Subject: Tracked bomb disposal robot

Hello,

We are a young company supplying police and railway bomb squads. They want a tracked bomb disposal robot that drives up to a suspect bag, looks at it, grips it and carries it away while the officer stays at a distance. Three squads will take our first machines on trial, so we need units in their hands soon, and units that can be opened and repaired quickly. After that we expect to sell 30 a year.

The robot works in railway carriages and stations. The narrowest way it must drive through is 620 mm wide. It must climb public stairs of 180 mm rise and 270 mm going. Landings are tight, so the body may be no longer than 1,050 mm when it turns there. It gets rained on and hosed down: IP65. Four people lift it into a van, so it should weigh no more than 80 kg with its battery.

It has to lift 5 kg at full reach, reach a bag on a seat (450 mm high) 1 m ahead of its body, and grip things up to 200 mm across. On the flat we want at least 0.8 m/s. A charge should last 45 minutes of hard driving, and a gloved hand must be able to change the battery without tools. The squads' chargers and spares are all 24 V.

It is driven by radio, or by cable where radio is barred. If the power fails or someone presses stop, the vehicle and its arm must stay where they are, on stairs too.

Parts, machining and assembly together should stay under 45,000 euros a robot. We leave processes and suppliers to you.

Kind regards

## Design

## What the aisle, the stairs and the bag ask

- **Aisle.** 620 mm with 30 mm to steer in on each side leaves 560 mm over everything.
- **Stairs.** The noses lie √(180² + 270²) = 324.5 mm apart on a slope of 33.7°.
- **Mass.** The groups of this layout add up to an estimated 92 kg, over the 80 kg wanted. I size the drives for 92 + 5 = 97 kg.
- **Thirty a year, the first ones soon.** No casting tools. Metal is milled, turned or laser-cut, and drives come from catalogues.

## Staying on the stair noses

| Running gear | Length on the stairs | Result |
|---|---|---|
| Plain tracks, always on three noses | 3 × 324.5 = 974 mm between axles | 1,226 mm long over 252 mm wheels; misses 1,050 |
| Tracks with front flippers | 620 + 233 = 853 mm | always two noses; about 8 kg lighter |
| Tracks with four flippers | 620 + 2 × 233 = 1,086 mm | always three noses; chosen |

The axles stand 126 mm high, below a 180 mm riser, so the flippers must lift the tracks on. At 241 mm the front and rear pairs fold inward and pass each other with 12 mm to spare. With its lower run flat, a flipper reaches √(241² − 63²) = 233 mm beyond its axle, as its tip wheel is 63 mm smaller in radius. The front pair can so move the front support from 310 to 543 mm ahead of the hull's middle when the arm reaches out.

## Two belts side by side in 560 mm

Main and flipper belts are 56 mm wide and run side by side on one hollow sleeve. The hull keeps 252 mm, 232 inside. Two straight motors across it would need 2 × 181 = 362 mm, so the gearmotors are right-angled and lie along the hull.

The flipper shaft runs through the sleeves. Its weakest section is the 20.9 mm hexagon round an M16 thread. Taken as a tube, with the full 220 N m peak on one flipper, it sees 220,000 × 10.45 / 12,300 = 187 MPa, so it is 42CrMo4. Bending by the flipper's load and the thread's notch come on top, and must be worked out before release.

Half the loaded robot on one flipper wheel puts 476 × 137.5 / 52 = 1.26 kN on the outer sleeve bearing, which is rated 10.9 kN.

The flipper gears see 220 / 0.066 = 3.3 kN at the teeth. That is 3,300 / (16 × 2 × 0.33) = 313 MPa at the root, hence case-hardened 16MnCr5.

## Lifting 5 kg without a heavy arm

The arm has links of 496 and 460 mm, and 814 mm from wrist to grip.

| Shoulder and elbow | For | Against |
|---|---|---|
| Geared motor in each joint | wide range, independent joints | the shoulder needs over three times the torque of the wrist's reducer; the elbow's motor rides on the arm |
| Ball screw actuators on the turret | catalogue units, mass stays low | 110° of range; the shoulder also moves the elbow |

The actuators win on cost and on mass carried aloft. The wrist must swing 145°. There an actuator's lever would fall to about cos 72.5° = 0.3 of its best, so this one joint gets a strain wave reducer.

## Each axis, need against supply

Arm masses are estimates: 14.7 kg beyond the elbow, centred 0.6 m out. The shoulder's lever is the one at full reach; it falls to 46 mm with the arm laid back.

| Axis | Needs | Has |
|---|---|---|
| Track, each | 97 × 9.81 × sin 33.7° / 2 × 0.1146 = 30 N m | 12 × 3 = 36 N m |
| Flipper pair | 97 × 9.81 / 2 × 0.241 = 115 N m | 48 × 3 = 144 N m |
| Turret, on a 10° slope; the shoulder is 70 mm behind its axis | (233 − 28.9 × 0.07 × 9.81) × sin 10° = 213 × sin 10° = 37 N m | 13 × 122/24 = 66 N m |
| Shoulder | (5 × 1.63 + 14.7 × 0.95 + 9.2 × 0.18) × 9.81 = 233 N m | 2 × 2,500 × 0.084 = 420 N m |
| Elbow | (5 × 1.27 + 14.7 × 0.6) × 9.81 = 149 N m | 4,000 × 0.079 = 316 N m |
| Wrist pitch | (5 × 0.81 + 3.4 × 0.52 + 7.1 × 0.09) × 9.81 = 63 N m | reducer 67 N m |
| Wrist roll, load 0.2 m off axis | 5 × 9.81 × 0.2 = 10 N m | 15 N m |
| Gripper, wide open | 49 N of friction | (550 × 23.5 + 276 × 32.4) / 160 = 136 N a pad; friction of 0.18 is enough |

Each finger is a parallelogram of 198 mm links, so the pads stay parallel up to 222 mm apart. An M12 screw works both fingers and locks itself. The turret's worm does too; every other drive has a spring brake.

## Pieces, materials and processes

| Family | Material | Process and what it asks |
|---|---|---|
| Hull sides, deck, turret plate, arm links | 6061-T6 | milled; 10 mm hull plates pocketed to a 2 mm skin, corners of 7 mm radius |
| Belly, nose and tail covers, strut plates | 5052-H32 | laser-cut; covers folded |
| Sleeves, axles, roll spindle | 7075-T6 | turned |
| Flipper shafts | 42CrMo4 | turned, milled, ground |
| Track and flipper gears | 16MnCr5 | hobbed, case-hardened |
| Idlers | acetal | turned |
| Tracks | natural rubber over a bought aramid ply | press-moulded |
| Grip pads | natural rubber | press-moulded |
| Gripper slider | phosphor bronze | milled, tapped |
| Lid and hatch gaskets | foam | laser-cut |
| Control boards | FR4 | etched, populated |

Milled sides keep the axle bores true to each other, where a welded hull would need machining afterwards. To hold cost, one wheel half serves in twelve places and one idler in twelve.

## Power, cables and water

A 25.2 V, 40 Ah battery feeds the 24 V drives: catalogue units for tracks, flippers, turret, elbow and wrist pitch, our own axis boards for shoulder, wrist roll and gripper. Together their rated currents stay under the 100 A fuse. A latching stop button drops the main contactor and the drives' enable line by separate contacts.

The turret turns endlessly on a slip ring. Six leads rise from it through a slit seal, so they go in with their plugs on. Four end at the turret's motor and the actuators. The other two cross the shoulder's axis, run up inside the struts and hang in loops at the elbow. A second slip ring serves the hand.

The radio sits under the nose cover and the tether socket is at the tail. Lids close on foam and fixed joints on sealant. The wheel sleeves and the wrist's roll spindle run in lip seals, the flipper shafts in O-rings.

## Putting it together and opening it again

1. Join the sides to the belly, with the flipper shafts between them.
2. Lower in the gearmotors on dowelled cross beams.
3. Add the wired tray, belly hatch, deck and covers.
4. Fit wheels, tracks and flippers, and tension the belts with jack screws.
5. Build turret, links, wrist and gripper; slide in the battery.

For service the belly hatch comes down with the track and flipper drives on it. The plugs of the hull's boards lie under the nose cover.

## Check against the brief

| Target | Verdict |
|---|---|
| 620 mm way | met: 559 mm over the hub caps |
| 1,050 mm body | met: 946 mm over the handles, flippers folded |
| Stairs | the tracks need 30 of their 36 N m before belt losses; climbing and balance to be tested |
| IP65 | to be tested |
| 80 kg | missed: about 92 kg estimated; the rear flippers and their drive cost some 8 kg of it. Four people would lift 23 kg each, so it must drive into the van up a ramp, which takes room there; will the squads accept that, as even without those flippers it would weigh 84 kg? A no means shedding 12 kg before release |
| 5 kg at full reach | to be tested; the wrist is nearly fully used, with 63 of 67 N m on estimated masses. Forearm and gripper must be weighed first; if they are heavier, they must be lightened or the reducer go up a size |
| 1 m ahead at seat height | met: 0.351 + √(1.274² − 0.305²) − 0.479 = 1.11 m |
| 200 mm grip | met: 222 mm |
| 0.8 m/s | met: 83.3 rpm × 0.72 m = 1.0 m/s |
| 45 minutes | 40 Ah / (36 + 4 A) = 1 h; to be tested |
| Battery without tools | no tools needed: two thumb screws, then it slides out by its grip; with gloves to be tested |
| 24 V | motors and drives are 24 V; the squads' chargers must suit the 25.2 V lithium battery, to be tested. One made for lead-acid could overcharge it and start a fire, so each robot comes with a lithium charger made for its battery, with a plug for the keyed charge socket. The squads' own chargers stay off it until they have named the type and it is found to match |
| Radio or cable | radio and tether socket are fitted; the officer's control unit and the tether cable are not in the model yet and have to be chosen; range to be tested |
| Stays put without power | every axis locks or brakes; to be tested on stairs, above all the turret: with 5 kg at full reach across the stair it would have to hold 213 × sin 33.7° = 118 N m, and its clutch slips at 122. That is too little in hand, so on stairs the controller shortens the reach until the weight of arm and load, times its distance from the turret's axis, comes to no more than 66 / sin 33.7° = 119 N m, where full reach brings 213. The turret then needs no more than the 66 N m it can turn with |
| Quick repair | to be tested on the first units |
| 30 a year | not shown: the processes need no metal casting tools, but machining hours and delivery times are still to be added up. The first units also wait for the press moulds of tracks and grip pads, whose delivery date must be asked now |
| 45,000 euros | not costed, so parts, machining and assembly must be priced before release; served by catalogue drives, a single strain wave joint and shared wheel parts |

The model shows the layout of about 92 kg; the 12 kg to be shed if the squads refuse the ramp are not yet taken out of it. The model's parts leave out the lithium charger, the officer's control unit and the tether cable, which must be ordered with each robot.

One hazard stays open: with the arm stretched to the side, it tips on a cross slope of about 6° (estimated). A tilt sensor lets the controller shorten the reach; how far, for each slope and load, must be calculated and tried before the squads get it.

Trade-offs I accept:

- Ground clearance is only 39 mm, under the hatch screws.
- The forearm cannot fold back along the upper link, because the camera and yoke are in the way.

design.py (build123d, millimetres) builds the pieces and their assembly, and ends with product, the parts list, where each made piece names the folder of its shop programs. Its other words: bodies: what moves as one, the first standing still; joins: how the copies of a body hold; joints: a tree, each at 0 in the pose drawn; loops: pins that close a linkage; couples: gears, screws, belts and cables; cables: drawn only; order: each copy with the way it comes from, and how far; show: about six seconds of the product at work; yearly: how many are made in a year; spec: the ratings, loads, sizes and flows of such a product; drives: what moves each axis; tools: tool points with their payload; tolerances: datums, sizes and fits that matter, by piece. Part 1 of 7:

FILE: design.py
"""Tracked bomb disposal robot: two tracks, four flippers, and an arm with turret, shoulder, elbow, wrist pitch, wrist roll and gripper."""

import math
from collections import defaultdict
from contextlib import contextmanager
from functools import cache

from build123d import *
from build123d.build_common import LocationList


# ---- Pose
FRONT_FLIPPER_UP, REAR_FLIPPER_UP = 70, 60
UPPER_LINK_UP = 45
HAND_ROLL = -8
FINGER_LEAN = 9.6

# ---- Standard sizes
PITCH = {3: 0.5, 4: 0.7, 5: 0.8, 6: 1, 8: 1.25, 10: 1.5, 12: 1.75, 16: 2}  # ISO metric coarse
CLEARANCE = {3: 3.4, 4: 4.5, 5: 5.5, 6: 6.6, 8: 9}  # ISO 273 medium
CAP_HEAD = {3: 5.5, 4: 7, 5: 8.5, 6: 10, 8: 13}  # ISO 4762
COUNTERBORE = {3: 6.5, 4: 8, 5: 10, 6: 11, 8: 15}
HEX_KEY = {3: 2.5, 4: 3, 5: 4, 6: 5, 8: 6}
SMALL_HEX_KEY = {3: 2, 4: 2.5, 5: 3, 6: 4, 8: 5}
CIRCLIP = {6: (5, 0.7), 12: (11.5, 1), 14: (13.4, 1), 20: (19, 1.2), 25: (23.9, 1.2), 40: (37.5, 1.75), 45: (42.5, 1.75)}  # DIN 471, the 6 to DIN 6799: groove, thickness
KEY = {2: (2, 1.2), 4: (4, 2.5), 5: (5, 3), 6: (6, 3.5), 8: (7, 4)}  # DIN 6885 A by width: height, depth in the shaft
WASHER = {4: (4.3, 12, 1), 6: (6.4, 12, 1.6)}  # ISO 7093 and ISO 7089
GLAND_THREAD, LARGE_GLAND, GLAND_PITCH = 12, 16, 1.5  # M12 x 1.5 and M16 x 1.5
GLANDS = {GLAND_THREAD: (7.2, 15, 19), LARGE_GLAND: (10.2, 20, 24)}  # bore, across flats, height
P_CLIP = {4: (10, 1.2, 4, 4.4, 10, 15), 15: (12, 1.4, 5, 5.3, 15.5, 21.5)}  # by what it holds: width, thickness, screw, its hole, from the axis to the screw and to the legs' end
CLIP_BEND, CLIP_GAP = 1, 0.2
RUNNING = 0.04  # comes off the shaft
PRESS, SLIP, RELIEF = 0.01, 0.02, 0.25  # a bearing is tight on its shaft (k5) and slides into its housing (H7); the shaft is relieved between two seats
IDLER_PRESS = 0.09  # in acetal, where the outer ring turns
DOWEL, DOWEL_PRESS, DOWEL_LEAD = 6, 0.02, {4: 0.63, 5: 0.8, 6: 1.2}  # ISO 8734; the hole that keeps a pin is reamed undersize
DOWEL_LONG, DIAMOND_LONG, DIAMOND_HEAD, DIAMOND_LAND, DIAMOND_NECK = 20, 18, (5.99, 7), 1.8, (4, 1)  # head (g6) and neck: diameter, length
DIAMOND_COLLAR, DIAMOND_SEAT = (8, 2), (8.5, 2.2)  # the collar lies in a counterbore, under the piece that the pin locates
PULL_THREAD = (4, 6)  # ISO 8735, for pins in blind holes: thread, depth
LEAD_IN = 0.5
GASKET_T, GASKET_ROOM = 2, 1.4  # closed-cell EPDM foam, squeezed 30 %
GASKET_LAND, GASKET_EDGE, GASKET_POST = 1.5, 2, 7.5  # covers stop on a land or on posts

# ---- Hull
HULL_HALF, WALL, SKIN = 126, 10, 2
BELLY_Z, BELLY_T, BELLY_HALF = 50, 3, 385
DECK_Z, DECK_T, DECK_HALF, DECK_LAP = 338, 10, 215, 14
DECK_PLAY = 0.2  # at each end, in the steps of the hull's sides; sealant fills it
COVER_T, COVER_BEND = 2, 4
NOSE_FOOT, NOSE_TIP, NOSE_TOP = (385, BELLY_Z), (412, 252), (398, DECK_Z - COVER_T)
EDGE_X = HULL_HALF - WALL / 2
COVER_SCREWS = ((20, 85, 150), (16, 68), (18, 88, 158))  # along the lower, upper and top panel
LAP_SCREWS = (-70, 0, 70)
DECK_EARS, EAR_OUT, EAR_R = (-27, 27), 8, 6  # the covers' top screws stand on ears, clear of the turret and its motor
SILL, SILL_SCREWS = 14, (-100, -35, 35, 100)
HATCH_T, HATCH_LAP, HATCH_RIM = 5, 6, 6  # thickness, width of the gasket, rim outside it
BELLY_WAY, BELLY_WAY_Y = (204, 208), -122
TAIL_WAY, TAIL_WAY_AT, TAIL_HATCH, TAIL_SCREW = (172, 61), 40.5, (216, 79), 101  # along the upper panel
HATCH_NUT, THUMB_SCREW, BUFFER = (6.4, 8.5, 11), (20, 11.5, 12), (70, 24, 4)
BELLY_SCREWS, DECK_SCREWS = (-360, -285, -210, -100, -34, 60, 165, 285, 360), (-180, -125, -70, 70, 125, 180)
SIDE_POCKETS = (
    ((136, 80), (160, 80), (172, 70), (262, 70), (262, 240), (136, 240)),
    ((270, 174), (384, 174), (388, 240), (270, 240)),
    ((5, 254), (128, 254), (128, 310), (5, 310)),
    ((136, 248), (262, 248), (262, 310), (136, 310)),
    ((270, 268), (392, 268), (384, 319), (270, 319)),
    ((356, 68), (374, 68), (384, 166), (356, 166)))
FRONT_POCKETS = (((18, 68), (112, 68), (128, 84), (128, 246), (5, 246), (5, 82)),)
REAR_POCKETS = (((18, 68), (112, 68), (128, 84), (128, 164), (5, 164), (5, 82)), ((22, 178), (110, 178), (128, 206), (128, 246), (5, 246), (5, 206)))  # the rib between them carries the tensioner
POCKET_R, DEEP_POCKET_R = 7, 8.5
DECK_POCKETS, DECK_POCKET_X = ((-196, -146), (6, 98), (106, 196)), (4, 108)
HANDLE, HANDLE_D, LUG_T, LUG_R = (471, 272), 12, 4, 7  # 50 for a hand behind the bar
LUG_SCREWS = ((401, 246), (398, 224))
BEAM_W, BEAM_T, BEAM_SCREW, BEAM_DOWEL, BEAM_DOWEL_LONG = 80, 12, 14, 31, 24
BEAM_WINDOW, MOTOR_BEAM_WINDOW, MOTOR_BEAM_GAP = (-92, -4, 44), (8, 96, 32), 2  # from, to, width; the gap lies over the belly
TRAY_HALF, TRAY_LONG, TRAY_T, TRAY_LIP, TRAY_SCREW = 112, 392, 2, 18, 101
TRAY_WINDOWS = ((0, -94, 190, 188), (0, 160, 136, 190), (0, 325, 136, 90), (0, -346, 116, 64))  # x, y, width, length
EYE_Z, EYE_W, EYE_H, EYE_DEEP, EYE_APART, EYE_SCREW = 137, 56, 42, 26, 22, (21, 14)  # nose camera; EYE_Z along the lower panel
HOOD, HOOD_T = 6, 5

# ---- Running gear
AXLE_Y, AXLE_Z = 310, 126
BELT_PITCH, BELT_W, CARCASS, CLEAT_H = 20, 56, 6, 7
CORD, CORD_T, CORD_W = 1.6, 1.2, 54  # the aramid ply: its middle from the belt's inside, thickness, width
CLEAT, LUG, LUG_H, LUG_W = (11, 8), (9, 5), 7, 20  # lengths at root and tip
WHEEL_R, WHEEL_TEETH, IDLER_R = 113, 36, 50
MAIN_LUGS, FLIPPER_LUGS, FLIPPER = 98, 51, 241  # front and rear flippers pass each other with 12 to spare
FLANGE_X, FLANGE_T, FLANGE_R = 135, 4, 121
HALF_W, RIM_W, RIM_T, WEB_T, HUB_D, STACK_PLAY = 30, 23, 2.5, 6, 51, 0.3
TOOTH_W, TOOTH_RING, GAP_W, GAP_DEEP, GAP_LONG = 10, 103, 12, 8, 10.5  # the gaps run out under the rim, and shed dirt there
SPOKES, SPOKE_W, WINDOW_R = 6, 8, (29, 101)
TRACK_X = FLANGE_X + FLANGE_T + HALF_W
FLIPPER_X = TRACK_X + 2 * HALF_W
SLEEVE_D, SLEEVE_WAIST, SLEEVE_BORE, SLEEVE_X = 40, 42, 26, (50, 263)
HOUSING_D, HOUSING_NOSE, HOUSING_ROOM, HOUSING_FLANGE, HOUSING_FLANGE_T = 66, 76, 60, 100, 6
HOUSING_X, HOUSING_PCD, HOUSING_SCREWS = (88, 158), 88, 4  # its nose reaches into the main wheel
AXLE_BEARING, WHEEL_BEARING, AXLE_SEAL, BEARING_SPACER = (45, 58, 7), (45, 68, 12), (50, 68, 8), (45.2, 48.6)  # 6809 inboard and 6909 in the nose, 52 apart
AXLE_BEARING_X = (HOUSING_X[0], HOUSING_X[1] - AXLE_SEAL[2] - LEAD_IN - WHEEL_BEARING[2])
SHAFT_D, SHAFT_BORE, SHAFT_BORE_DEEP, SHAFT_HEX, SHAFT_THREAD = 25, 14, 180, 21, 16  # solid under its keys
HEX_PLAY, HEX_BAND = 0.1, 0.04  # across the flats, off the shaft; each flat is held to plus or minus the band
SHAFT_BUSH = (25, 28, 16.5, 35, 1.5)  # bore, outside, length, flange, its thickness
SHAFT_O_RING, O_RING_ROOM = (25, 1.8), 2.6  # squeezed 16 % behind the outer bush
SHIM, SHAFT_PLAY = (25, 35, 1), 0.2  # DIN 988, chosen from 0.1 to 2 at assembly to leave that play at each end
PLATE_X, PLATE_T, PLATE_R = SLEEVE_X[1] + SHAFT_BUSH[4] + SHIM[2] + SHAFT_PLAY, 10, (46, 26)
PLATE_WINDOWS, TIP_SLOT, TIP_SUNK = (((62, 27), (100, 25)), ((154, 21), (188, 18))), 8, 4
HUB_CAP_D, HUB_CAP_T, HUB_CAP_LONG, HUB_CAP_PINS = 40, 4, 21, 28
IDLER_W, IDLER_HUB, IDLER_DISH, IDLER_HOLES, IDLER_HOLE, IDLER_PCD = 52, 30, 90, 6, 20, 56
IDLER_BEARING, IDLER_FOOT, IDLER_COLLAR = (12, 28, 8), 22, 16
ROAD_WHEELS, ROAD_Z = (-130, 0, 130), CLEAT_H + CARCASS + IDLER_R
TENSIONER_W, TENSIONER_SCREW, TENSIONER_LIFT, TENSIONER_Z = 22, 62, 60, AXLE_Z + WHEEL_R - IDLER_R  # the lift takes up 12 of belt
TENSIONER_Y = sum(ROAD_WHEELS[1:]) / 2  # a key reaches its jack screw from below, between two road wheels
JACK, JACK_FIXING, JACK_SCREW, TRACK_JACK, TIP_JACK = (36, 12, 9), 12, 5, (80, 1), (25, 6)  # length of the jack screw, and how far its tip stands out

# ---- Track and flipper drives
MODULE, GEAR_TEETH, PINION_TEETH, BACKLASH = 2, 66, 22, 0.12
GEAR_CENTRES = MODULE * (GEAR_TEETH + PINION_TEETH) / 2
GEAR_W, GEAR_WEB, GEAR_RIM, PINION_W, FLIPPER_HUB, TRACK_HUB = 16, 4, 59, 20, (42, 40), (54, 30)
GEAR_HOLES, GEAR_HOLE, GEAR_PCD = 6, 28, 84
GEARBOX, GEARBOX_W, GEARBOX_X, GEARBOX_FEET = 70, 64, 12, (25, 22)
GEARMOTOR_STEPS = ((60, 45), (62, 92), (56, 28), (44, 16))  # planetary stage, motor, brake, encoder: diameter, length
OUTPUT_D, OUTPUT_COLLAR, OUTPUT_STAND = 20, 5, 2
TRACK_GEAR_X = GEARBOX_X + GEARBOX_W + OUTPUT_STAND + (PINION_W - GEAR_W) / 2  # its teeth start here, and reach over the axle housing
TRACK_HUB_X = (TRACK_GEAR_X + GEAR_WEB - TRACK_HUB[1], TRACK_GEAR_X + GEAR_WEB)
MOTOR_BEAM_Z = BELLY_Z + MOTOR_BEAM_GAP
TRACK_PINION_Z = MOTOR_BEAM_Z + BEAM_T + GEARBOX / 2
TRACK_PINION_Y = AXLE_Y - math.sqrt(GEAR_CENTRES ** 2 - (AXLE_Z - TRACK_PINION_Z) ** 2)
BEAM_Z = AXLE_Z + GEAR_CENTRES + GEARBOX / 2
TRAY_Z = BEAM_Z + BEAM_T + TRAY_T
ENCODER_X, ENCODER_D, ENCODER_W, READER, READER_SCREW, READER_GAP = -30, 64, 14, (36, 16), 12, 0.5
CARRIER_R, CARRIER_PLAY, CARRIER_FOOT, CARRIER_CLEAR, STAY = 20, 0.1, 11, 10, (8, 16)  # the carrier's fork ends that far over the belly, round a stay of that diameter and height

# ---- Electrics in the hull
BATTERY, BATTERY_FRONT, BATTERY_FOOT = (158, 320, 56), 44, (168, 6)  # its foot runs under the rails
BATTERY_PLUG, BATTERY_PLUG_X, BATTERY_SOCKET = (40, 14, 16), 36, (36, 76, 26)  # off the middle, so that it goes in one way only
BATTERY_GRIP, BATTERY_GRIP_D, BUFFER_SQUEEZE = 110, 10, 0.6
RAIL_SIZE, RAIL_LIP, RAIL_PLAY, RAIL_Y, RAIL_SCREWS = (12, 310, 10), 4.5, 0.3, 225, (-145, 0, 145)
BOARD_T, STANDOFF, STANDOFF_D, BOARD_INSET = 1.6, 8, 5.4, 4.5
MAIN_BOARD, MAIN_BOARD_AT = (150, 90), (0, -346)
AXIS_BOARD, AXIS_BOARD_AT = (80, 84), (-60, -252)
MAIN_PLUGS = {"supply": (-58, 35), "block": (-60, -12), "coil": (-35, 36), "stop": (-20, 36), "tether": (4, 36), "drives": (26, 36), "arm": (50, 36),
              "axes": (-52, -36), "tilt": (-32, -36), "camera": (-16, -36), "lamp": (12, -36), "radio": (46, -36)}
AXIS_PLUGS = {"supply": (-18, -26), "bus": (16, -25.3), "next": (16, -31.3), "cameras": (16, -37.3), "A": (-24, 26), "A sensor": (-8.5, 27), "B sensor": (8.5, 27), "B": (24, 26), "A brake": (-24, 36.5), "limits": (0, 36.5), "B brake": (24, 36.5)}
DRIVE, TRACK_DRIVE_AT, FLIPPER_DRIVE_AT, ARM_DRIVE_AT = (84, 110, 30), (-48, -76), (48, -76), (45, -246)
CONTACTOR, CONTACTOR_AT = (40, 66, 42), (-79, -182)
FUSE, FUSE_AT = (26, 74, 26), (-43, -182)
CHOPPER, CHOPPER_AT = (26, 74, 30), (-14, -182)
BUS, LIVE_BUS_AT, DRIVE_BUS_AT = (44, 70, 28), (76, -182), (24, -182)
TILT_SENSOR, TILT_SENSOR_AT = (30, 56, 16), (-50, 22)
FOOT_INSET, FOOT_T = 5, 3
RADIO, RADIO_AT = (160, 56, 20), (-15, 70)  # across, and along the top panel
STOP_AT, AERIAL_AT = (-97, 60), (97, 34)  # on the top panel, beside the battery
ISOLATOR_AT, CHARGE_AT, TETHER_AT, DIODE_AT = (-45, 176), (-95, 176), (95, 176), (-58, 116)  # on the lower panel
CHARGE_THREAD, CHARGE_DIODE, CAP_GRIP, CAP_SKIRT = 22, (30, 56, 16), 0.7, 1.5  # the charger's plug is of another size than the tether's
STOP_HOLE, AERIAL_HOLE, SOCKET_HOLE = 22.3, 13, 16.2

# ---- Turret
TURRET_Y = -70
DISH_HALF, DISH_Y, DISH_CORNER, DISH_Z, DISH_H, DISH_T, SKIRT = 136, (-145, 136), 40, 341, 25, 12, 4  # DISH_Y from the turret axis
DISH_POCKETS = (((4, 48), (58, 48), (58, 124), (4, 124)), ((112, -60), (128, -60), (128, 90), (112, 90)), ((4, -134), (66, -134), (66, -84), (54, -56), (4, -56)))
SLEW_BORE, SLEW_D, SLEW_W, SLEW_PCD, SLEW_SCREWS, SLEW_SUNK, SLEW_BOSS, HARNESS_BORE = 55, 120, 15, (65, 105), 8, 2, 76, 42
HARNESS_D, HARNESS_SEAT, HARNESS_WAY, HARNESS_SEAL_T, HARNESS_SLIT = 7, 10, 36, 11.5, 0.1  # the plugs pass the way one by one; the clamp squeezes the seal by 13 %
HARNESS_CLAMP, HARNESS_CLAMP_T, HARNESS_SLOT, HARNESS_SCREW = (32, 48), 5, 7.2, 19  # one half
PLUG_THREAD, PLUG_RING, PLUG_BODY, PLUG_BEND, PLUG_ARM = (12, 1, 8), (15, 6), 12, 13, 26  # M12 x 1 to IEC 61076-2: diameter, pitch, length
STRUT_SOCKET, LINE_SOCKET, LINE_SOCKET_AT = (20, 4, 8), (15, 36), (-127, -106)  # flange, its height, tail; diameter, length; from the turret axis
TURRET_RING, TURRET_RING_FLANGE, TURRET_RING_PCD, TURRET_ROTOR, DRIVER = (54, 80), (76, 3), 66, (34, 52, 4), (4, 12, 23)  # rotor: neck, collar, its height; driving pin: size, radius
PAN_T, PAN_CORNERS, PAN_SCREWS = 1.5, (28, 42), ((126, -135), (118, 118))
RING_TEETH, RING_W, RING_RIM, RING_PCD, RING_HOLE, TURRET_PINION_TEETH, TURRET_PINION_W = 122, 14, 114, 176, 40, 24, 10
TURRET_PINION_HUB, WORM_PILOT = (26, 10), (28, 2)
TURRET_CENTRES, TURRET_PINION_AT, TURRET_OUTPUT = MODULE * (RING_TEETH + TURRET_PINION_TEETH) / 2, -45, 14
WORM_BOX, WORM_BOX_AT, WORM_MOTOR, WORM_CASE, WORM_FEET = (46, 46, 70), (8, -38), (52, 50, 36), (54, 22), ((-17, 12), (17, 12), (0, -28))
WORM_CLUTCH, WORM_CLUTCH_NUT = (40, 14), (17, 5)  # cover of the slip clutch between worm wheel and shaft, and its setting nut
DISH_TOP = DISH_Z + DISH_H
GUARD, GUARD_T, GUARD_Y, GUARD_SCREWS = (110, 152), 4, -70, (25, 85)  # length, height; from the turret axis

# ---- Lower link and actuators
PIVOT_Z, FOOT_Y, LOWER, STRUT_X = 404, -110, 496, 85
PEDESTAL_W, PEDESTAL_SLOT, PEDESTAL_BASE, PEDESTAL_ENDS, PEDESTAL_SCREWS = 48, 27.4, 12, (-144, 46), (-135, -72, -44, 36)
PEDESTAL_DOWELS = (-122, 22)
FOOT_R, FOOT_W, FOOT_CLEVIS_HALF, FOOT_CLEVIS_SCREW = 14, 27, 15, 33
PIVOT_D, EYE_D, PIN_HEAD = 20, 12, 3
PIVOT_BUSH, EYE_BUSH = (20, 23, 11.5, 30, 1.5), (12, 14, 24)
CORE_T, STRUT_R, RAIL, CORE_WEB, STRUT_PLATE_T, STRUT_PLATE_FROM = 24, 24, 9, 3, 3, 42
STRUT_SCREW_FROM, STRUT_SCREW_PITCH, STRUT_SCREWS = 52, 34, 12
CROSS_BARS, CROSS_BAR_Y, CROSS_BAR_D, CROSS_BAR_PILOT = (237, 342), -13, 18, (11, 7)
TRUNK_SOCKET_AT, TRUNK_PLUG_BACK, CABLE_SLOT_AT, CABLE_SLOT = 65, 35, 400, (46, 12)  # the plug leans back by that angle
HEAD_W, HEAD_HALF, HEAD_SCREW = 42, 26, 17
HEAD_CAP, HEAD_CAP_SCREW = (48, 4), (20, 9)
LIMIT_SWITCH, LIMIT_GAP, LIMIT_SLOT, LIMIT_FLAG = (9, 32), 1.5, 4, 4  # its slots set the trip by 5 degrees each way; the flag is a screw of that size
ROD_PIN, ROD_LUG_R, ROD_D, ROD_FORK_W, ROD_FORK_H = (454, 46), 12, 20, 34, 26  # along the strut, and in front of it
SHOULDER_CASE, SHOULDER_TUBE, SHOULDER_ROD = (74, 56, 18, 76), (32, 328), 290  # case: width, depth, from, to
ELBOW_CASE, ELBOW_TUBE, ELBOW_ROD, ELBOW_MOTOR = (64, 24, 45, 122), (29, 340), 322, (57, 48, 172)  # motor: diameter, offset, top
SHOULDER_SOCKET_Z, SHOULDER_PLUG_UP = 52, 35  # on the back of the case; the plug points inward, and up by that angle
SHOULDER_STROKE, ELBOW_STROKE = (375, 555), (378, 623)  # from pin to pin
SHOULDER_RANGE, ELBOW_RANGE, WRIST_RANGE = (-65, 45), (-32, 78), (-55, 90)

# ---- Upper link
UPPER, UPPER_HALF, UPPER_R, UPPER_ROOT, UPPER_WALL, UPPER_NECK = 460, 44, 30, 18, 3.5, 380
UPPER_BOSSES, UPPER_BOSS, UPPER_PAD = (44, 111, 178, 282, 350), 37, (104, 10)
UPPER_LID_T, UPPER_LID_FROM, ROOT_GLAND, CAMERA_GLAND = 2, 12, (32, -18), (200, -14)
CAMERA_CABLE, CAMERA_CLIPS = 4, ((UPPER_BOSSES[3], -25), (UPPER_BOSSES[4], -25), (440, 6))  # they keep the cable out of the camera's way, up to the wrist
UPPER_BLANKS = ((188, 26), (206, 36))  # screws that blank the holes for a tool's bracket
CLEVIS_AT, CLEVIS_DROP, CLEVIS_W, CLEVIS_SLOT, CLEVIS_HALF, CLEVIS_BASE, CLEVIS_SUNK, CLEVIS_SCREW = 137, 50, 34, 14.4, 22, 10, 2, 13
JUNCTION, SOCKET_BOX, TUB_WALL = (134, 52, 26), (56, 52, 26), 3
SPACER_D = 26

# ---- Wrist: x from the forearm's centre line
WRIST_OFFSET = 30
LEFT_CHEEK, RIGHT_CHEEK, CHEEK_R, CHEEK_TOP, CHEEK_SCREW = (-78, -54), (56, 74), 56, 48, 40
YOKE_HALF, YOKE_T, YOKE_STEP, YOKE_SUNK = 48, 10, 2, 1.5
WRIST_FLANGE, WRIST_SHAFT_D, WRIST_PCD, WRIST_SCREWS = (-54.2, -42, 78), 34, 48, 6
LEFT_BEARING, RIGHT_BEARING, ROTOR_BEARING = (70, 90, 10), (30, 42, 7), (12, 21, 5)
SPLINE_X, SPLINE_D, SPLINE_W, SPLINE_PCD, SPLINE_SCREWS = -76, 85, 10, 75, 12  # strain wave set, size 25
CUP_D, CUP_LONG, CUP_ROOM, CUP_BOSS, CUP_BOSS_T, CUP_BORE, CUP_PCD, CUP_SCREWS, WAVE_HUB, WAVE_BORE = 63, 21.8, 65, 40, 5.3, 20, 30, 8, 15.2, 11
CLAMP_T, WAVE_WASHER = 3, (3.2, 15, 1)
CUP_PIN, CUP_PIN_COUNT, WRIST_DOWEL, WRIST_DOWELS = (3, 12), 4, (5, 20), 3  # they carry the brake's torque
DRUM_D, DRUM_FLANGE, DRUM_RIM, DRUM_PCD, DRUM_SCREWS, DRUM_WALL_X, DRUM_END, DRUM_CAP_END = 92, 112, 16, 102, 15, (-92, -98), -124, -149
STATOR_D, STATOR_X, STATOR_W, STATOR_BORE, ROTOR_BORE, WINDING = 70, -105, 10, 51, 40, 5
BRAKE_PLATE_T, BRAKE, BRAKE_PCD, BRAKE_BORE, CAP_PCD, CAP_WALL = 6, (56, 14), 49, 8, 81, 3
DRUM_PLUG_X, DRUM_PLUG_AT, DRUM_PLUG_R, DRUM_PLUG_LONG = -138, 203, 64, 11
WRIST_HOLE = (-39, -4)  # cable way through the right cheek
CABLE_BUSH, LEAD_BUSH = (6, 8, 6, 11, 1), (4, 6, 6)
BOX_Z, BOX_HALF, BOX_DEEP, BOX_WALL, BOX_END, BOX_LID_T, BOX_CORNER = (-70, 80), 48, 59, 3, 7, 3, 6
BOX_SCREWS, BOX_GLANDS, BOX_BEVEL = ((-26, 30), (26, 30), (-26, -38), (26, -38)), (43, 16), 8  # top and bottom gland, from the cheek
BOX_BOARD_Z, BOX_STANDOFF, WRIST_DRIVE, WRIST_DRIVE_Z = -10, 25, (34, 66, 14), 53
WRIST_ENCODER, WRIST_ENCODER_PCD, ENCODER_SHAFT = (36, 14), 44, 8
CAMERA, CAMERA_FRONT, CAMERA_TOP, CAMERA_X, LENS_D, LENS_DOWN, CAMERA_SCREW = (69, 40, 102), 150, 14, -13, 34, 35, (24, 10)
BRACKET_T, BRACKET_H, BRACKET_SCREW_Z, FACE_SCREWS = 6, 30, 32, (21, (8, 56, 78))

# ---- Forearm: z from the wrist axis
TUBE_D, TUBE_WALL, TUBE_TOP, TUBE_FOOT, TUBE_PCD, TUBE_SCREWS = 86, 3, 199, (58, 11), 69, 6
TUBE_FROM = CHEEK_TOP + YOKE_T - YOKE_SUNK
MOUNT_SCREWS_Z, MOUNT_FROM, MOUNT_WALL, MOUNT_WEB, MOUNT_PCD = (153, 168), 145, 5, 8, 58
MOUNT_TOP_SCREW_Z = 186
MOUNT_PILOT, ROLL_PLAY = (48, 2), 0.1  # the spindle's bore leaves the motor's shaft the play of both pilots
GROMMET_Z, GROMMET_AT, GROMMET_HOLE, FOREARM_CABLE = 100, 25, 17, 10
ROLL_MOTOR, ROLL_PCD, ROLL_PILOT, ROLL_SHAFT = (42, 138), 34, 25, (12, 30)
BLOCK, BLOCK_WALL, BLOCK_ROOM, BLOCK_COVER_T, BLOCK_SCREW = (156, 86, 52), 8, 63, 3, (70, 15)
BLOCK_TOP = TUBE_TOP + BLOCK[2]
BLOCK_CABLE_WAY, BLOCK_BACK, BARREL_THREAD = (30, 9), 5, 16
BLOCK_PLUG = (-50, -22)
NECK_D, NECK_TOP, NECK_COLLAR, NECK_FLANGE, NECK_PCD, NECK_PILOT = 66, 339, (68, 48), (86, 6), 75.5, 62
ROLL_BEARING, ROLL_SEAL = (45, 58, 7), (48, 58, 7)
ROLL_BEARING_Z = (BLOCK_TOP, NECK_TOP - 1 - ROLL_SEAL[2] - ROLL_BEARING[2])
SPINDLE_STUB, SPINDLE_FOOT, SPINDLE_BORE, SPINDLE_HEAD, SPINDLE_WAY = (20, 201), 246, 39, 16, 15
SLIP_RING, SLIP_RING_PCD = (48, 26), 40

# ---- Gripper
GRIP_TUBE_D, GRIP_TUBE_Z, GRIP_SCREW_IN = 64, (340, 432), 8
HAND_POD, HAND_POD_Z, HAND_POD_WING, HAND_POD_END, HAND_POD_WALL = (22, 60), (341, 431), (38, 6), 8, 2.5  # half width and back; a wing's face from the axis, and its rim
HAND_POD_EYE, HAND_POD_WAY = 46, (14, 372)  # it rolls with the hand, behind the fingers' plane
PALM_Z, PALM_GAP, PALM_T, PLUG_FROM, TONGUE_HALF = 434, 24, 4, 414, 26
PALM_EDGE = ((33, 434, 2), (72, 486, 16), (69, 514, 30), (44, 551, 30), (0, 561, 120))  # x, z, corner radius
OUTER_PIVOT, INNER_PIVOT, FINGER, FINGER_TAIL = (61.5, 495), (41, 520.5), 198, 40
LINK_T, OUTER_R, INNER_R, PALM_BOSS, FINGER_PIN, FINGER_BUSH, SIDE_PLAY = 12, 11, 8.5, 16, 6, (6, 8, 12), 0.2
PUSH_LINK, PUSH_R, PUSH_T, SLIDER_PIN, SLIDER_BOSS, SLIDER_H = 48, 7, 3, 16.5, 9, 24
FINGER_RANGE = (1.4, 36)  # shut, with the pads squeezed; open
TONGUE_SCREWS, BRIDGE_HALF, BRIDGE_H, BRIDGE_SCREW = ((-19, 441), (19, 441), (-19, 452), (19, 452)), 22, 20, 14
SCREW_D, SCREW_LEAD, SCREW_HEAD, SCREW_TIP, THRUST_BEARING = 12, PITCH[12], (16, 20), 8, (12, 28, 12)
RETAINER_T, ADAPTER, ADAPTER_PCD = 2, (56, 36, 24, 4), 46  # adapter: outside, inside, height, floor
GRIP_MOTOR, GRIP_PCD, GRIP_PILOT, GRIP_SHAFT, GRIP_SET_Z = (36, 110), 28, 22, (8, 20), 402
TIP_T, TIP_SLOT_TOP = 22, 39
TIP_EDGE = ((0, 0, 11), (-15, 62, -9), (-33, 92, 9), (-31, 141, 3), (-55, 141, 3), (-55, 106, 3), (-47, 75, -7), (-60, 44, 4), (-59, 24, 3))  # circles from the knuckle pin
TIP_FACE, SHOE_Z, SHOE_T, SHOE_LEG, SHOE_SCREWS, PAD_T = -58, (112, 136), 1.5, 24, ((-43, 118), (-43, 130)), 6
PAD_VEE = (19, 4.5)  # width and depth of the groove that centres a pipe


# ---- Geometry that the pieces share

X, Y, Z = Vector(1, 0, 0), Vector(0, 1, 0), Vector(0, 0, 1)
UP, DOWN = (Align.CENTER, Align.CENTER, Align.MIN), (Align.CENTER, Align.CENTER, Align.MAX)
FEATURES = []  # hole table and turned profiles of the piece being built, for its programs


def sin(angle):
    return math.sin(math.radians(angle))


def cos(angle):
    return math.cos(math.radians(angle))


def polar(radius, angle):
    return radius * cos(angle), radius * sin(angle)


def bolt_circle(diameter, count, start=0):
    return [polar(diameter / 2, start + 360 * k / count) for k in range(count)]


def corners(x, y):
    return [(i * x, j * y) for i in (-1, 1) for j in (-1, 1)]


def at(point, way=Z, along=None):
    """A place whose z points the given way, and whose x lies along the given direction."""
    return Plane(origin=Vector(point), z_dir=Vector(way), x_dir=along and Vector(along)).location


def on(points, z=0, way=Z):
    """Places at the points (x, y) of a level face."""
    return [at((x, y, z), way, X) for x, y in points]


def radial(diameter, z, angles):
    return [at((*polar(diameter / 2, a), z), (*polar(1, a), 0), Z) for a in angles]


def polygon(points):
    return Face(Wire.make_polygon([Vector(p) for p in points]))


def wrapped(*circles):
    """The outline of a cord drawn anticlockwise round circles (x, y, r); a negative r is a hollow corner, 0 a sharp one."""
    runs = []
    for (x0, y0, r0), (x1, y1, r1) in zip(circles, circles[1:] + circles[:1]):
        side = math.degrees(math.atan2(y1 - y0, x1 - x0) - math.acos((r0 - r1) / math.hypot(x1 - x0, y1 - y0)))
        runs.append((Vector(x0, y0) + Vector(polar(r0, side)), Vector(x1, y1) + Vector(polar(r1, side))))
    edges = []
    for (a, b), (c, _) in zip(runs, runs[1:] + runs[:1]):
        edges.append(Edge.make_line(a, b))
        if (c - b).length > 1e-6:
            edges.append(Edge.make_tangent_arc(b, b - a, c))
    return Face(Wire(edges))


def rounded(points, radius=0):
    """A polygon with round corners; a point (x, y, r) has a radius of its own."""
    if sum(a[0] * b[1] - a[1] * b[0] for a, b in zip(points, [*points[1:], points[0]])) < 0:
        points = points[::-1]
    circles = []
    for k, p in enumerate(points):
        here, r = Vector(p[:2]), p[2] if len(p) > 2 else radius
        back, ahead = ((Vector(points[i % len(points)][:2]) - here).normalized() for i in (k - 1, k + 1))
        centre = here + (back + ahead) * (r / abs(back.cross(ahead).Z))
        circles.append((centre.X, centre.Y, r if ahead.cross(back).Z > 0 else -r))
    return wrapped(*circles)


def rectangle(x0, x1, y0, y1, radius=0):
    return rounded([(x0, y0), (x1, y0), (x1, y1), (x0, y1)], radius)


def half_section(points, edge=0):
    """A turned piece's half section from points (r, z); outside corners are chamfered by edge, or by a point's third number."""
    turn = math.copysign(1, sum(a[0] * b[1] - a[1] * b[0] for a, b in zip(points, [*points[1:], points[0]])))
    profile = []
    for k, p in enumerate(points):
        here, size = Vector(p[:2]), p[2] if len(p) > 2 else edge
        back, ahead = (Vector(points[i % len(points)][:2]) - here for i in (k - 1, k + 1))
        size = min(size, 0.45 * back.length, 0.45 * ahead.length)
        square = abs(back.normalized().dot(ahead.normalized())) < 0.1
        if size and p[0] and square and ahead.cross(back).Z * turn > 0:
            profile += [here + back.normalized() * size, here + ahead.normalized() * size]
        else:
            profile.append(here)
    FEATURES.append({"kind": "profile", "points": [(p.X, p.Y) for p in profile]})
    return polygon([(p.X, 0, p.Y) for p in profile])


def groove(shaft, z, way=1, diameter=None):
    """Points of a circlip groove that starts at z and runs the given way."""
    (root, thick), r = CIRCLIP[shaft], (diameter or shaft) / 2
    return [(r, z, 0), (root / 2, z), (root / 2, z + way * (thick + 0.1)), (r, z + way * (thick + 0.1), 0)]


def bearing_seats(bore, starts, widths, relief=RELIEF):
    """Points of two tight seats on a shaft, with a relief between them."""
    r, first, second = (bore + PRESS) / 2, starts[0] + widths[0], starts[1]
    return [(r, first, 0), (r - relief, first), (r - relief, second), (r, second, 0), (r, second + widths[1])]


def hole(profile, **words):
    """Cuts a hole of that half section (r, depth) at each current location, along its -z."""
    cutter = Solid.revolve(polygon([(0, 0, 0), *((r, 0, -deep) for r, deep in profile), (0, 0, -profile[-1][1])][:len(profile) + 1 + bool(profile[-1][0])]), 360, Axis.Z)
    FEATURES.extend({"at": tuple(place.position), "way": tuple(Plane(place).z_dir), **words} for place in LocationList._get_context().locations)
    add(cutter, mode=Mode.SUBTRACT)


def drill_point(diameter, depth):
    return [(diameter / 2, depth), (0, depth + diameter / 2 / math.tan(math.radians(70)))]


def drilled(diameter, depth, through=True):
    hole([(diameter / 2, 0), *([(diameter / 2, depth)] if through else drill_point(diameter, depth))], kind="drill", d=diameter, depth=depth, through=through)


def counterbore(diameter, depth):
    hole([(diameter / 2, 0), (diameter / 2, depth)], kind="counterbore", d=diameter, depth=depth)


def countersink(diameter, within):
    hole([(diameter / 2, 0), (within / 2, (diameter - within) / 2)], kind="countersink", d=diameter, within=within)


def cleared(screw, depth, sunk=0, flush=False):
    """A clearance hole, counterbored by sunk or countersunk for ISO 10642."""
    drilled(CLEARANCE[screw], depth)
    if sunk:
        counterbore(COUNTERBORE[screw], sunk)
    if flush:
        countersink(2.24 * screw, CLEARANCE[screw])


def tapped(screw, depth, through=False, pitch=None):
    pitch = pitch or PITCH[screw]
    core = [] if through else [((screw - pitch) / 2, depth), *drill_point(screw - pitch, depth + 3 * pitch)]
    hole([(screw / 2, 0), (screw / 2, depth), *core], kind="tap", d=screw, pitch=pitch, depth=depth, through=through)


def seat(diameter, depth, through=True, lead=LEAD_IN):
    """A reamed or bored H7 hole with a lead-in at its mouth."""
    hole([(diameter / 2, 0), (diameter / 2, depth)], kind="seat", d=diameter, depth=depth, through=through)
    if lead:
        countersink(diameter + 2 * lead, diameter)


def reamed(diameter, depth):
    """A blind reamed hole for a dowel pin."""
    hole([(diameter / 2, 0), *drill_point(diameter, depth + 1)], kind="dowel", d=diameter, depth=depth, through=False)


def keyseat(width, length, diameter, z, side=1):
    """A DIN 6885 keyseat on that side of a shaft, with its middle at z."""
    floor = Plane(at((side * (diameter / 2 - KEY[width][1]), 0, z), X * side, Z))
    extrude(floor * wrapped(((width - length) / 2, 0, width / 2), ((length - width) / 2, 0, width / 2)), KEY[width][0], X * side, mode=Mode.SUBTRACT)
    FEATURES.append({"kind": "keyseat", "w": width, "length": length, "d": diameter, "z": z, "depth": KEY[width][1], "side": side})


def keyway(width, bore, z0, z1, side=1):
    """The matching keyway through a hub."""
    height, sunk = KEY[round(width)]
    top = bore / 2 + height - sunk + 0.3
    extrude(Pos(0, 0, z0) * rectangle(0, side * top, -width / 2, width / 2), z1 - z0, Z, mode=Mode.SUBTRACT)
    FEATURES.append({"kind": "keyway", "w": width, "to": top, "from": z0, "until": z1, "side": side})


def gear_outline(teeth):
    """Involute teeth of 20 degrees, the first on +x."""
    pitch = MODULE * teeth / 2
    base, tip, root = pitch * cos(20), pitch + MODULE, pitch - 1.25 * MODULE
    involute = lambda r: math.degrees(math.tan(math.acos(base / r)) - math.acos(base / r))
    half = lambda r: 90 / teeth - math.degrees(BACKLASH / 2 / pitch) + involute(pitch) - involute(max(r, base))
    start, edges = max(base, root), []
    for k in range(teeth):
        middle = 360 * k / teeth
        point = lambda r, side, turn=0: Vector(polar(r, middle + turn + side * half(r)))
        for side in (-1, 1):
            edges.append(Edge.make_three_point_arc(*(point(r, side) for r in (start, pitch, tip))))
            if start > root:
                edges.append(Edge.make_line(point(root, side), point(start, side)))
        edges.append(Edge.make_three_point_arc(point(tip, -1), point(tip, 0), point(tip, 1)))
        edges.append(Edge.make_three_point_arc(point(root, 1), point(root, 0, 180 / teeth), point(root, -1, 360 / teeth)))
    return Face(Wire(edges))


def hobbed(teeth, z0, z1):
    """Cuts the teeth into a turned blank."""
    beyond = MODULE * (teeth / 2 + 2)
    extrude(Pos(0, 0, z0) * Face(Wire.make_circle(beyond), [gear_outline(teeth).outer_wire()]), z1 - z0, Z, mode=Mode.SUBTRACT)
    FEATURES.append({"kind": "teeth", "teeth": teeth, "from": z0, "until": z1})


def blank_radius(teeth):
    return MODULE * (teeth / 2 + 1) + 0.01


def spoke_window(spokes, width, inner, outer, radius):
    """One window of a spoked wheel, about +x."""
    flank = Vector(polar(1, 180 / spokes))
    ends = [flank * math.sqrt(r * r - (width / 2 + radius) ** 2) + Vector(flank.Y, -flank.X) * (width / 2 + radius) for r in (inner + radius, outer - radius)]
    out = Vector(-flank.Y, flank.X) * radius
    a, b, c, d = ends[0] - X * radius, ends[0] + out, ends[1] + out, ends[1].normalized() * outer
    mirror_y = lambda p: Vector(p.X, -p.Y)
    edges = [Edge.make_line(mirror_y(a), a), Edge.make_three_point_arc(d, (outer, 0), mirror_y(d))]
    for side in (lambda p: p, mirror_y):
        edges += [Edge.make_tangent_arc(side(a), side(Y), side(b)), Edge.make_line(side(b), side(c)), Edge.make_tangent_arc(side(c), side(flank), side(d))]
    return Face(Wire(edges))


def beside(path, by, trim=0):
    """The path moved to its right, and shortened by trim at both ends."""
    points = [Vector(p) for p in path]
    runs = [(b - a).normalized() for a, b in zip(points, points[1:])]
    points[0], points[-1] = points[0] + runs[0] * trim, points[-1] - runs[-1] * trim
    return [tuple(p + (m + n).cross(Z) * (by / (1 + m.dot(n))))[:2] for p, m, n in zip(points, runs[:1] + runs, runs + runs[-1:])]


def bent_section(path, thickness, radius):
    """The section (y, z) of a bent sheet whose inside follows the path, turning left."""
    edge = lambda line, r: [(*p, r if 0 < k < len(line) - 1 else 0) for k, p in enumerate(line)]
    FEATURES.append({"kind": "bends", "path": path, "thickness": thickness, "radius": radius})
    return Plane.YZ * rounded(edge(beside(path, thickness), radius + thickness) + edge(path, radius)[::-1])


def panel(path, k, x, along, out=0):
    """A place on the k-th panel of such a sheet, out from its inside."""
    a, b = Vector(0, *path[k]), Vector(0, *path[k + 1])
    run = (b - a).normalized()
    normal = Vector(0, run.Z, -run.Y)
    return at(a + run * along + normal * out + X * x, normal, X)


def gasket(opening, width):
    """A foam frame round that opening, at its free thickness, hanging from z = 0."""
    extrude(Face(opening.outer_wire().offset_2d(width), [opening.outer_wire()]), GASKET_T, -Z)


def gasket_seat(face, outline, screws):
    """Lowers a rim by the gasket's room, and leaves a post at each screw for the lid to stop on."""
    posts = [Pos(*p) * Wire.make_circle(GASKET_POST / 2) for p in screws]
    extrude(face * Face(outline.outer_wire().offset_2d(1), posts), GASKET_ROOM, -Plane(face).z_dir, mode=Mode.SUBTRACT)


def top_edges(part, axis=Axis.Z, end=-1):
    return part.faces().filter_by(axis).sort_by(axis)[end].outer_wire().edges()


# ---- Standard parts

def socket(size, z, depth):
    extrude(Pos(0, 0, z) * polygon(bolt_circle(size / cos(30), 6)), depth, -Z, mode=Mode.SUBTRACT)


def shank(d, length):
    return [(0, -length), (d / 2, -length, 0.1 * d)]


@cache
def make_cap_screw(d, length):
    with BuildPart() as screw:
        revolve(half_section([*shank(d, length), (d / 2, 0), (CAP_HEAD[d] / 2, 0), (CAP_HEAD[d] / 2, d, 0.1 * d), (0, d)]), Axis.Z)
        socket(HEX_KEY[d], d, 0.55 * d)
    return screw.part


@cache
def make_button_screw(d, length):
    rim, high = (1.9 if d < 6 else 1.75) * d / 2, 0.55 * d
    with BuildPart() as screw:
        revolve(half_section([*shank(d, length), (d / 2, 0), (rim, 0), (rim, 0.15 * high), (0.8 * rim, 0.6 * high), (0.45 * rim, high), (0, high)]), Axis.Z)
        socket(SMALL_HEX_KEY[d], high, 0.6 * high)
    return screw.part


@cache
def make_flush_screw(d, length):
    with BuildPart() as screw:
        revolve(half_section([*shank(d, length), (d / 2, -0.62 * d), (1.12 * d, 0), (0, 0)]), Axis.Z)
        socket(SMALL_HEX_KEY[d], 0, 0.4 * d)
    return screw.part


@cache
def make_set_screw(d, length):
    with BuildPart() as screw:
        revolve(half_section([*shank(d, length), (d / 2, 0), (0, 0)]), Axis.Z)
        socket(d / 2, 0, 0.4 * length)
    return screw.part


@cache
def make_nut(d):
    with BuildPart() as nut:
        extrude(polygon(bolt_circle(CAP_HEAD[d] / cos(30), 6)), 0.8 * d, Z)
        Hole(d / 2)
    return nut.part


@cache
def make_o_ring(bore, cord):
    with BuildPart() as ring:
        Torus((bore + cord) / 2, cord / 2)
    return ring.part


@cache
def make_washer(d):
    bore, outside, thick = WASHER[d]
    with BuildPart() as washer:
        Cylinder(outside / 2, thick, align=UP)
        Hole(bore / 2)
    return washer.part


@cache
def make_ring(bore, outside, width):
    with BuildPart() as ring:
        revolve(half_section([(bore / 2, 0), (outside / 2, 0), (outside / 2, width), (bore / 2, width)], min(0.3, width / 8)), Axis.Z)
    return ring.part


def make_inner_ring(bore, outside, width):
    return make_ring(bore, round(bore + 0.32 * (outside - bore), 1), width)


def make_outer_ring(bore, outside, width):
    return make_ring(round(bore + 0.32 * (outside - bore), 1) + 0.1, outside, width)


@cache
def make_lip_seal(bore, outside, width):
    r, big = bore / 2, outside / 2
    with BuildPart() as seal:
        revolve(half_section([(big, 0, 0.4), (big, width), (r + 0.8, width), (r + 0.8, 3), (r, 2), (r, 1.6), (r + 0.8, 0.8), (r + 2, 0.8), (r + 2, width - 1.5), (big - 1.4, width - 1.5), (big - 1.4, 0)]), Axis.Z)
    return seal.part


@cache
def make_flanged_bush(bore, outside, length, flange, thick):
    with BuildPart() as bush:
        revolve(half_section([(bore / 2, thick, 0.3), (bore / 2, thick - length), (outside / 2, thick - length, 0.6), (outside / 2, 0), (flange / 2, 0), (flange / 2, thick)]), Axis.Z)
    return bush.part


@cache
def make_circlip(shaft):
    root, thick = CIRCLIP[shaft]
    wide = 3 if shaft == 6 else 1 + 0.08 * shaft
    with BuildPart() as clip:
        Cylinder(root / 2 + wide, thick, align=UP)
        Hole(root / 2)
        extrude(polygon([(0, 0), polar(2 * shaft, -(130 if shaft == 6 else 97)), polar(2 * shaft, -(50 if shaft == 6 else 83))]), thick, Z, mode=Mode.SUBTRACT)
    return clip.part


@cache
def make_key(width, length):
    with BuildPart() as key:
        extrude(wrapped(((width - length) / 2, 0, width / 2), ((length - width) / 2, 0, width / 2)), KEY[width][0], Z)
    return key.part


@cache
def make_standoff(length):
    with BuildPart() as post:
        extrude(polygon(bolt_circle(5.5 / cos(30), 6)), length, Z)
        Hole(1.5)
    return post.part


@cache
def make_gland(size):
    (bore, across_flats, high), r = GLANDS[size], size / 2
    with BuildPart() as gland:
        revolve(half_section([(bore / 2, -6), (r, -6, 0.6), (r, 0), (r + 1, 0), (r + 1, 6), (across_flats / 2, 6), (across_flats / 2, high - 4), (r - 1, high), (bore / 2, high)]), Axis.Z)
        extrude(Face(polygon(bolt_circle(across_flats / cos(30), 6)).outer_wire(), [Wire.make_circle(r - 1)]), 3.5, Z)
    return gland.part


@cache
def make_dowel(d, length):
    """The end that goes in first lies on z = 0."""
    lead = DOWEL_LEAD[d]
    with BuildPart() as dowel:
        with Locations((0, 0, lead)):
            Cylinder(d / 2, length - lead, align=UP)
        fillet(dowel.edges().sort_by(Axis.Z)[-1], 0.08 * d)
        Cone(d / 2 - lead * math.tan(math.radians(15)), d / 2, lead, align=UP)
    return dowel.part


@cache
def make_diamond_pin():
    """Its collar stands on z = 0; its head is relieved to two lands, and locates along x only."""
    (head, long), (neck, wide), (collar, thick), r, land = DIAMOND_HEAD, DIAMOND_NECK, DIAMOND_COLLAR, DOWEL / 2, DIAMOND_LAND / 2
    chin, top = thick + wide, thick + wide + long
    flank = lambda i, j: polygon([(i * r, j * land, chin), (i * r, j * r, chin), (0, j * r, chin), (0, j * (land + r * math.tan(math.radians(30))), chin)])
    with BuildPart() as pin:
        revolve(half_section([(0, top - DIAMOND_LONG), (r, top - DIAMOND_LONG), (r, 0), (collar / 2, 0, 0), (collar / 2, thick, 0), (neck / 2, thick), (neck / 2, chin), (head / 2, chin, 0), (head / 2, top), (0, top)], LEAD_IN), Axis.Z)
        extrude([flank(i, j) for i, j in corners(1, 1)], long, Z, mode=Mode.SUBTRACT)
    return pin.part


@cache
def make_spring_pin():
    r, length = (CUP_PIN[0] + DOWEL_PRESS) / 2, CUP_PIN[1]
    with BuildPart() as pin:
        revolve(half_section([(r / 2, 0, 0), (r, 0), (r, length), (r / 2, length, 0)], 0.3), Axis.Z)
    return pin.part


@cache
def make_pull_dowel(d, length):
    with BuildPart() as dowel:
        add(make_dowel(d, length))
        with Locations((0, 0, length)):
            tapped(*PULL_THREAD)
    return dowel.part


@cache
def make_clinch_standoff():
    with BuildPart() as post:
        revolve(half_section([(1.5, -TRAY_T), (STANDOFF_D / 2, -TRAY_T), (STANDOFF_D / 2, STANDOFF, 0.3), (1.5, STANDOFF)]), Axis.Z)
    return post.part


@cache
def make_hatch_nut():
    """A closed clinch nut; its shank fills the sheet below z = 0."""
    shank_d, body, long = HATCH_NUT
    with BuildPart() as nut:
        revolve(half_section([(2.5, 0), (shank_d / 2, 0), (shank_d / 2, -COVER_T), (body / 2, -COVER_T), (body / 2, -long, 1), (0, -long), (0, 2 - long), (2.5, 2 - long)]), Axis.Z)
    return nut.part


@cache
def make_thumb_screw():
    head, high, length = THUMB_SCREW
    with BuildPart() as screw:
        revolve(half_section([*shank(5, length), (2.5, 0), (5, 0), (5, high - 4), (head / 2, high - 4, 0.5), (head / 2, high, 0.5), (0, high)]), Axis.Z)
    return screw.part


@cache
def make_panel_socket(thread):
    r = thread / 2
    with BuildPart() as shell:
        revolve(half_section([(0, -16), (r, -16, 0.6), (r, 0), (r + 2, 0), (r + 2, 4), (r - 0.5, 4), (r - 0.5, 15, 0.5), (r - 2.5, 15), (r - 2.5, 12), (0, 12)]), Axis.Z)
    return shell.part

@cache
def make_socket_cap(thread):
    r = (thread - 1 - CAP_GRIP) / 2
    with BuildPart() as cap:
        revolve(half_section([(r, 6), (r + CAP_SKIRT, 6), (r + CAP_SKIRT, 15 + CAP_SKIRT, LEAD_IN), (0, 15 + CAP_SKIRT), (0, 15), (r, 15)]), Axis.Z)
    return cap.part


def plug_seat():
    """The threaded mouth of an M12 socket."""
    counterbore(PLUG_THREAD[0], PLUG_THREAD[2] + 2)


def plug_nose(top):
    (d, _, long), (ring, high) = PLUG_THREAD, PLUG_RING
    revolve(half_section([(0, -long), (d / 2, -long), (d / 2, 0), (ring / 2, 0), (ring / 2, high), (PLUG_BODY / 2, high), (PLUG_BODY / 2, top), (0, top)], LEAD_IN), Axis.Z)


@cache
def make_straight_plug():
    with BuildPart() as plug:
        plug_nose(PLUG_ARM)
    return plug.part


@cache
def make_angle_plug():
    """Its lead leaves along +x."""
    with BuildPart() as plug:
        plug_nose(PLUG_BEND + PLUG_BODY / 2)
        with Locations(at((0, 0, PLUG_BEND), X)):
            Cylinder(PLUG_BODY / 2 - 1, PLUG_ARM, align=UP)
    return plug.part


@cache
def make_strut_socket():
    (flange, high, tail), r = STRUT_SOCKET, BARREL_THREAD / 2
    with BuildPart() as shell:
        revolve(half_section([(0, -tail), (r, -tail), (r, 0), (flange / 2, 0, 0), (flange / 2, high), (0, high)], LEAD_IN), Axis.Z)
        with Locations((0, 0, high)):
            plug_seat()
    return shell.part


@cache
def make_line_socket():
    """Its mouth on z = 0."""
    diameter, long = LINE_SOCKET
    with BuildPart() as shell:
        revolve(half_section([(0, -long), (diameter / 2, -long, 2.5), (diameter / 2, 0), (0, 0)], LEAD_IN), Axis.Z)
        plug_seat()
    return shell.part


def clip_screw(d):
    return Pos(P_CLIP[d][4], 0)


def clip_axis(d):
    return d / 2 + P_CLIP[d][1]


@cache
def make_clip(d):
    """A P-clip on z = 0, round something that runs along y."""
    wide, thick, _, hole, _, end = P_CLIP[d]
    r, bend, upper = (d + thick) / 2, CLIP_BEND + thick / 2, 1.5 * thick + CLIP_GAP
    fall = math.degrees(math.asin((clip_axis(d) - upper - bend) / (r + bend)))
    knee = (r + bend) * cos(fall)
    with BuildPart() as clip:
        with BuildLine(Plane.XZ) as path:
            Line((end, thick / 2), (0, thick / 2))
            CenterArc((0, clip_axis(d)), r, -90, -270 - fall)
            CenterArc((knee, upper + bend), bend, 180 - fall, 90 + fall)
            Line((knee, upper), (end, upper))
        with BuildSketch(Plane(origin=(end, 0, thick / 2), x_dir=Y, z_dir=-X)):
            Rectangle(wide, thick)
        sweep(path=path.line)
        with Locations(clip_screw(d)):
            Hole(hole / 2)
        fillet(clip.edges().filter_by(Axis.Z).group_by(Axis.X)[-1], 0.4 * wide)
    return clip.part


@cache
def make_panel_nut(thread):
    with BuildPart() as nut:
        extrude(polygon(bolt_circle((thread + 5) / cos(30), 6)), 4, Z)
        Hole(thread / 2)
    return nut.part


def foot_holes(size):
    return [(0, side * (size[1] / 2 - FOOT_INSET)) for side in (-1, 1)]


@cache
def make_module(size):
    """A cased unit with a screw foot at each end."""
    with BuildPart() as unit:
        Box(size[0], size[1], FOOT_T, align=UP)
        Box(size[0], size[1] - 4 * FOOT_INSET, size[2], align=UP)
        chamfer(top_edges(unit), 1.5)
        with Locations(*foot_holes(size)):
            Hole(CLEARANCE[4] / 2)
    return unit.part


def board_holes(size):
    return corners(size[0] / 2 - BOARD_INSET, size[1] / 2 - BOARD_INSET)


@cache
def make_board(size):
    with BuildPart() as board:
        Box(*size, BOARD_T, align=UP)
        with Locations(*board_holes(size)):
            Hole(1.6)
    return board.part


def make_main_board():
    return make_board(MAIN_BOARD)


def make_axis_board():
    return make_board(AXIS_BOARD)


@cache
def make_pin(d, grip):
    """A headed pivot pin, hanging from z = 0, with a circlip groove beyond its grip."""
    r, head = (d - RUNNING) / 2, PIN_HEAD if d > FINGER_PIN else PIN_HEAD / 2
    end = -grip - SIDE_PLAY - CIRCLIP[d][1] - (3 if d > FINGER_PIN else 1.4)
    with BuildPart() as pin:
        revolve(half_section([(0, head), (d / 2 + 2, head), (d / 2 + 2, 0, 0), (r, 0), *groove(d, -grip - SIDE_PLAY, -1, 2 * r), (r, end), (0, end)], LEAD_IN), Axis.Z)
    return pin.part


# ---- Hull

COVER_PATH = (NOSE_FOOT, NOSE_TIP, NOSE_TOP, (DECK_HALF - DECK_LAP, NOSE_TOP[1]))
COVER_HOLES = [(k, along) for k, row in enumerate(COVER_SCREWS) for along in row]
EAR_Y = DECK_HALF + EAR_OUT
ROAD_WHEEL_SCREW, TENSIONER_SCREWS = 8, (-TENSIONER_SCREW, TENSIONER_SCREW)
NOSE_RAKE = math.degrees(math.atan2(NOSE_TIP[0] - NOSE_FOOT[0], NOSE_TIP[1] - NOSE_FOOT[1]))


def both_ends(points):
    return [(side * y, z) for side in (-1, 1) for y, z in points]


def side_outline(inset):
    _, tip, top, _ = beside(COVER_PATH, -inset)
    half = [(NOSE_FOOT[0] - inset / cos(NOSE_RAKE), BELLY_Z, 0), (*tip, COVER_BEND - inset), (*top, COVER_BEND - inset), (DECK_HALF + DECK_PLAY, top[1], 0), (DECK_HALF + DECK_PLAY, DECK_Z - DECK_T, 1.6)]
    return rounded(half + [(-y, z, r) for y, z, r in half[::-1]])


BEAM_ENDS = [*both_ends([(AXLE_Y, BEAM_Z + BEAM_T / 2)]), (TRACK_PINION_Y, MOTOR_BEAM_Z + BEAM_T / 2)]
TRACK_JACK_Z = TENSIONER_Z - TENSIONER_W / 2 - TRACK_JACK[1] - JACK[1] / 2


def side_plate(rear):
    """Lies flat, its outer face on z = 0 and its tail toward x = rear."""
    beam_holes = lambda apart: on([(rear * y + way * apart, z) for y, z in BEAM_ENDS for way in (-1, 1)])
    with BuildPart() as side:
        extrude(side_outline(0), GASKET_LAND, -Z)
        extrude(side_outline(GASKET_ROOM), WALL, -Z)
        for end in (-1, 1):
            pockets = SIDE_POCKETS + (REAR_POCKETS if end == rear else FRONT_POCKETS)
            extrude([Pos(0, 0, -SKIN) * rounded([(end * y, z) for y, z in pocket], POCKET_R) for pocket in pockets], WALL, -Z, mode=Mode.SUBTRACT)
        with Locations(*on(both_ends([(AXLE_Y, AXLE_Z)]))):
            seat(HOUSING_D, WALL)
            with Locations(*bolt_circle(HOUSING_PCD, HOUSING_SCREWS, 45)):
                tapped(5, WALL, True)
        with Locations(*on([(y, ROAD_Z) for y in ROAD_WHEELS])):
            cleared(ROAD_WHEEL_SCREW, WALL)
        with Locations(*on([(rear * TENSIONER_Y + y, TENSIONER_Z) for y in TENSIONER_SCREWS])):
            tapped(6, WALL, True)
        with Locations(*on([(rear * TENSIONER_Y + way * JACK_FIXING, TRACK_JACK_Z) for way in (-1, 1)])):
            tapped(4, WALL, True)
        with Locations(*beam_holes(BEAM_SCREW)):
            cleared(5, WALL)
        with Locations(*beam_holes(BEAM_DOWEL)):
            seat(DOWEL, WALL, lead=0.3)
        with Locations(*on(both_ends(LUG_SCREWS))):
            tapped(4, WALL, True)
        with Locations(*[at((rear * y, BELLY_Z, -WALL / 2), -Y) for y in BELLY_SCREWS]):
            tapped(5, 11)
        with Locations(*[at((y, DECK_Z - DECK_T, -WALL / 2), Y) for y in DECK_SCREWS]):
            tapped(4, 11.5)
        edge = [Plane(panel(COVER_PATH, k, 0, along, -GASKET_ROOM)) for k, along in COVER_HOLES]
        with Locations(*[at((end * p.origin.Y, p.origin.Z, -WALL / 2), (end * p.z_dir.Y, p.z_dir.Z, 0)) for p in edge for end in (-1, 1)]):
            tapped(4, 8)
    return side.part


@cache
def make_hull_side():
    return side_plate(1)


@cache
def make_left_hull_side():
    return side_plate(-1)


SILL_FEET = [(x, end * (NOSE_FOOT[0] - SILL / 2)) for x in SILL_SCREWS for end in (-1, 1)]
HATCH_SCREWS = [(side * EDGE_X, y - BELLY_WAY_Y) for side in (-1, 1) for y in BELLY_SCREWS if abs(y - BELLY_WAY_Y) < BELLY_WAY[1] / 2]  # unevenly spaced, so that it fits one way only
CARRIER_X = (ENCODER_X + ENCODER_W / 2 + SIDE_PLAY, -GEAR_W / 2 - CIRCLIP[SHAFT_D][1] - SIDE_PLAY)
STAYS = {end: (end * sum(CARRIER_X) / 2, end * AXLE_Y) for end in (-1, 1)}
POWER_UNITS = {"track drive": ("Motor drive", DRIVE, TRACK_DRIVE_AT), "flipper drive": ("Motor drive", DRIVE, FLIPPER_DRIVE_AT), "contactor": ("Contactor", CONTACTOR, CONTACTOR_AT), "fuse": ("Fuse holder", FUSE, FUSE_AT),
               "chopper": ("Brake chopper", CHOPPER, CHOPPER_AT), "live bus": ("Bus bar", BUS, LIVE_BUS_AT), "drive bus": ("Bus bar", BUS, DRIVE_BUS_AT)}
POWER_SCREWS = [(x + u, y + v - BELLY_WAY_Y) for _, size, (x, y) in POWER_UNITS.values() for u, v in foot_holes(size)]
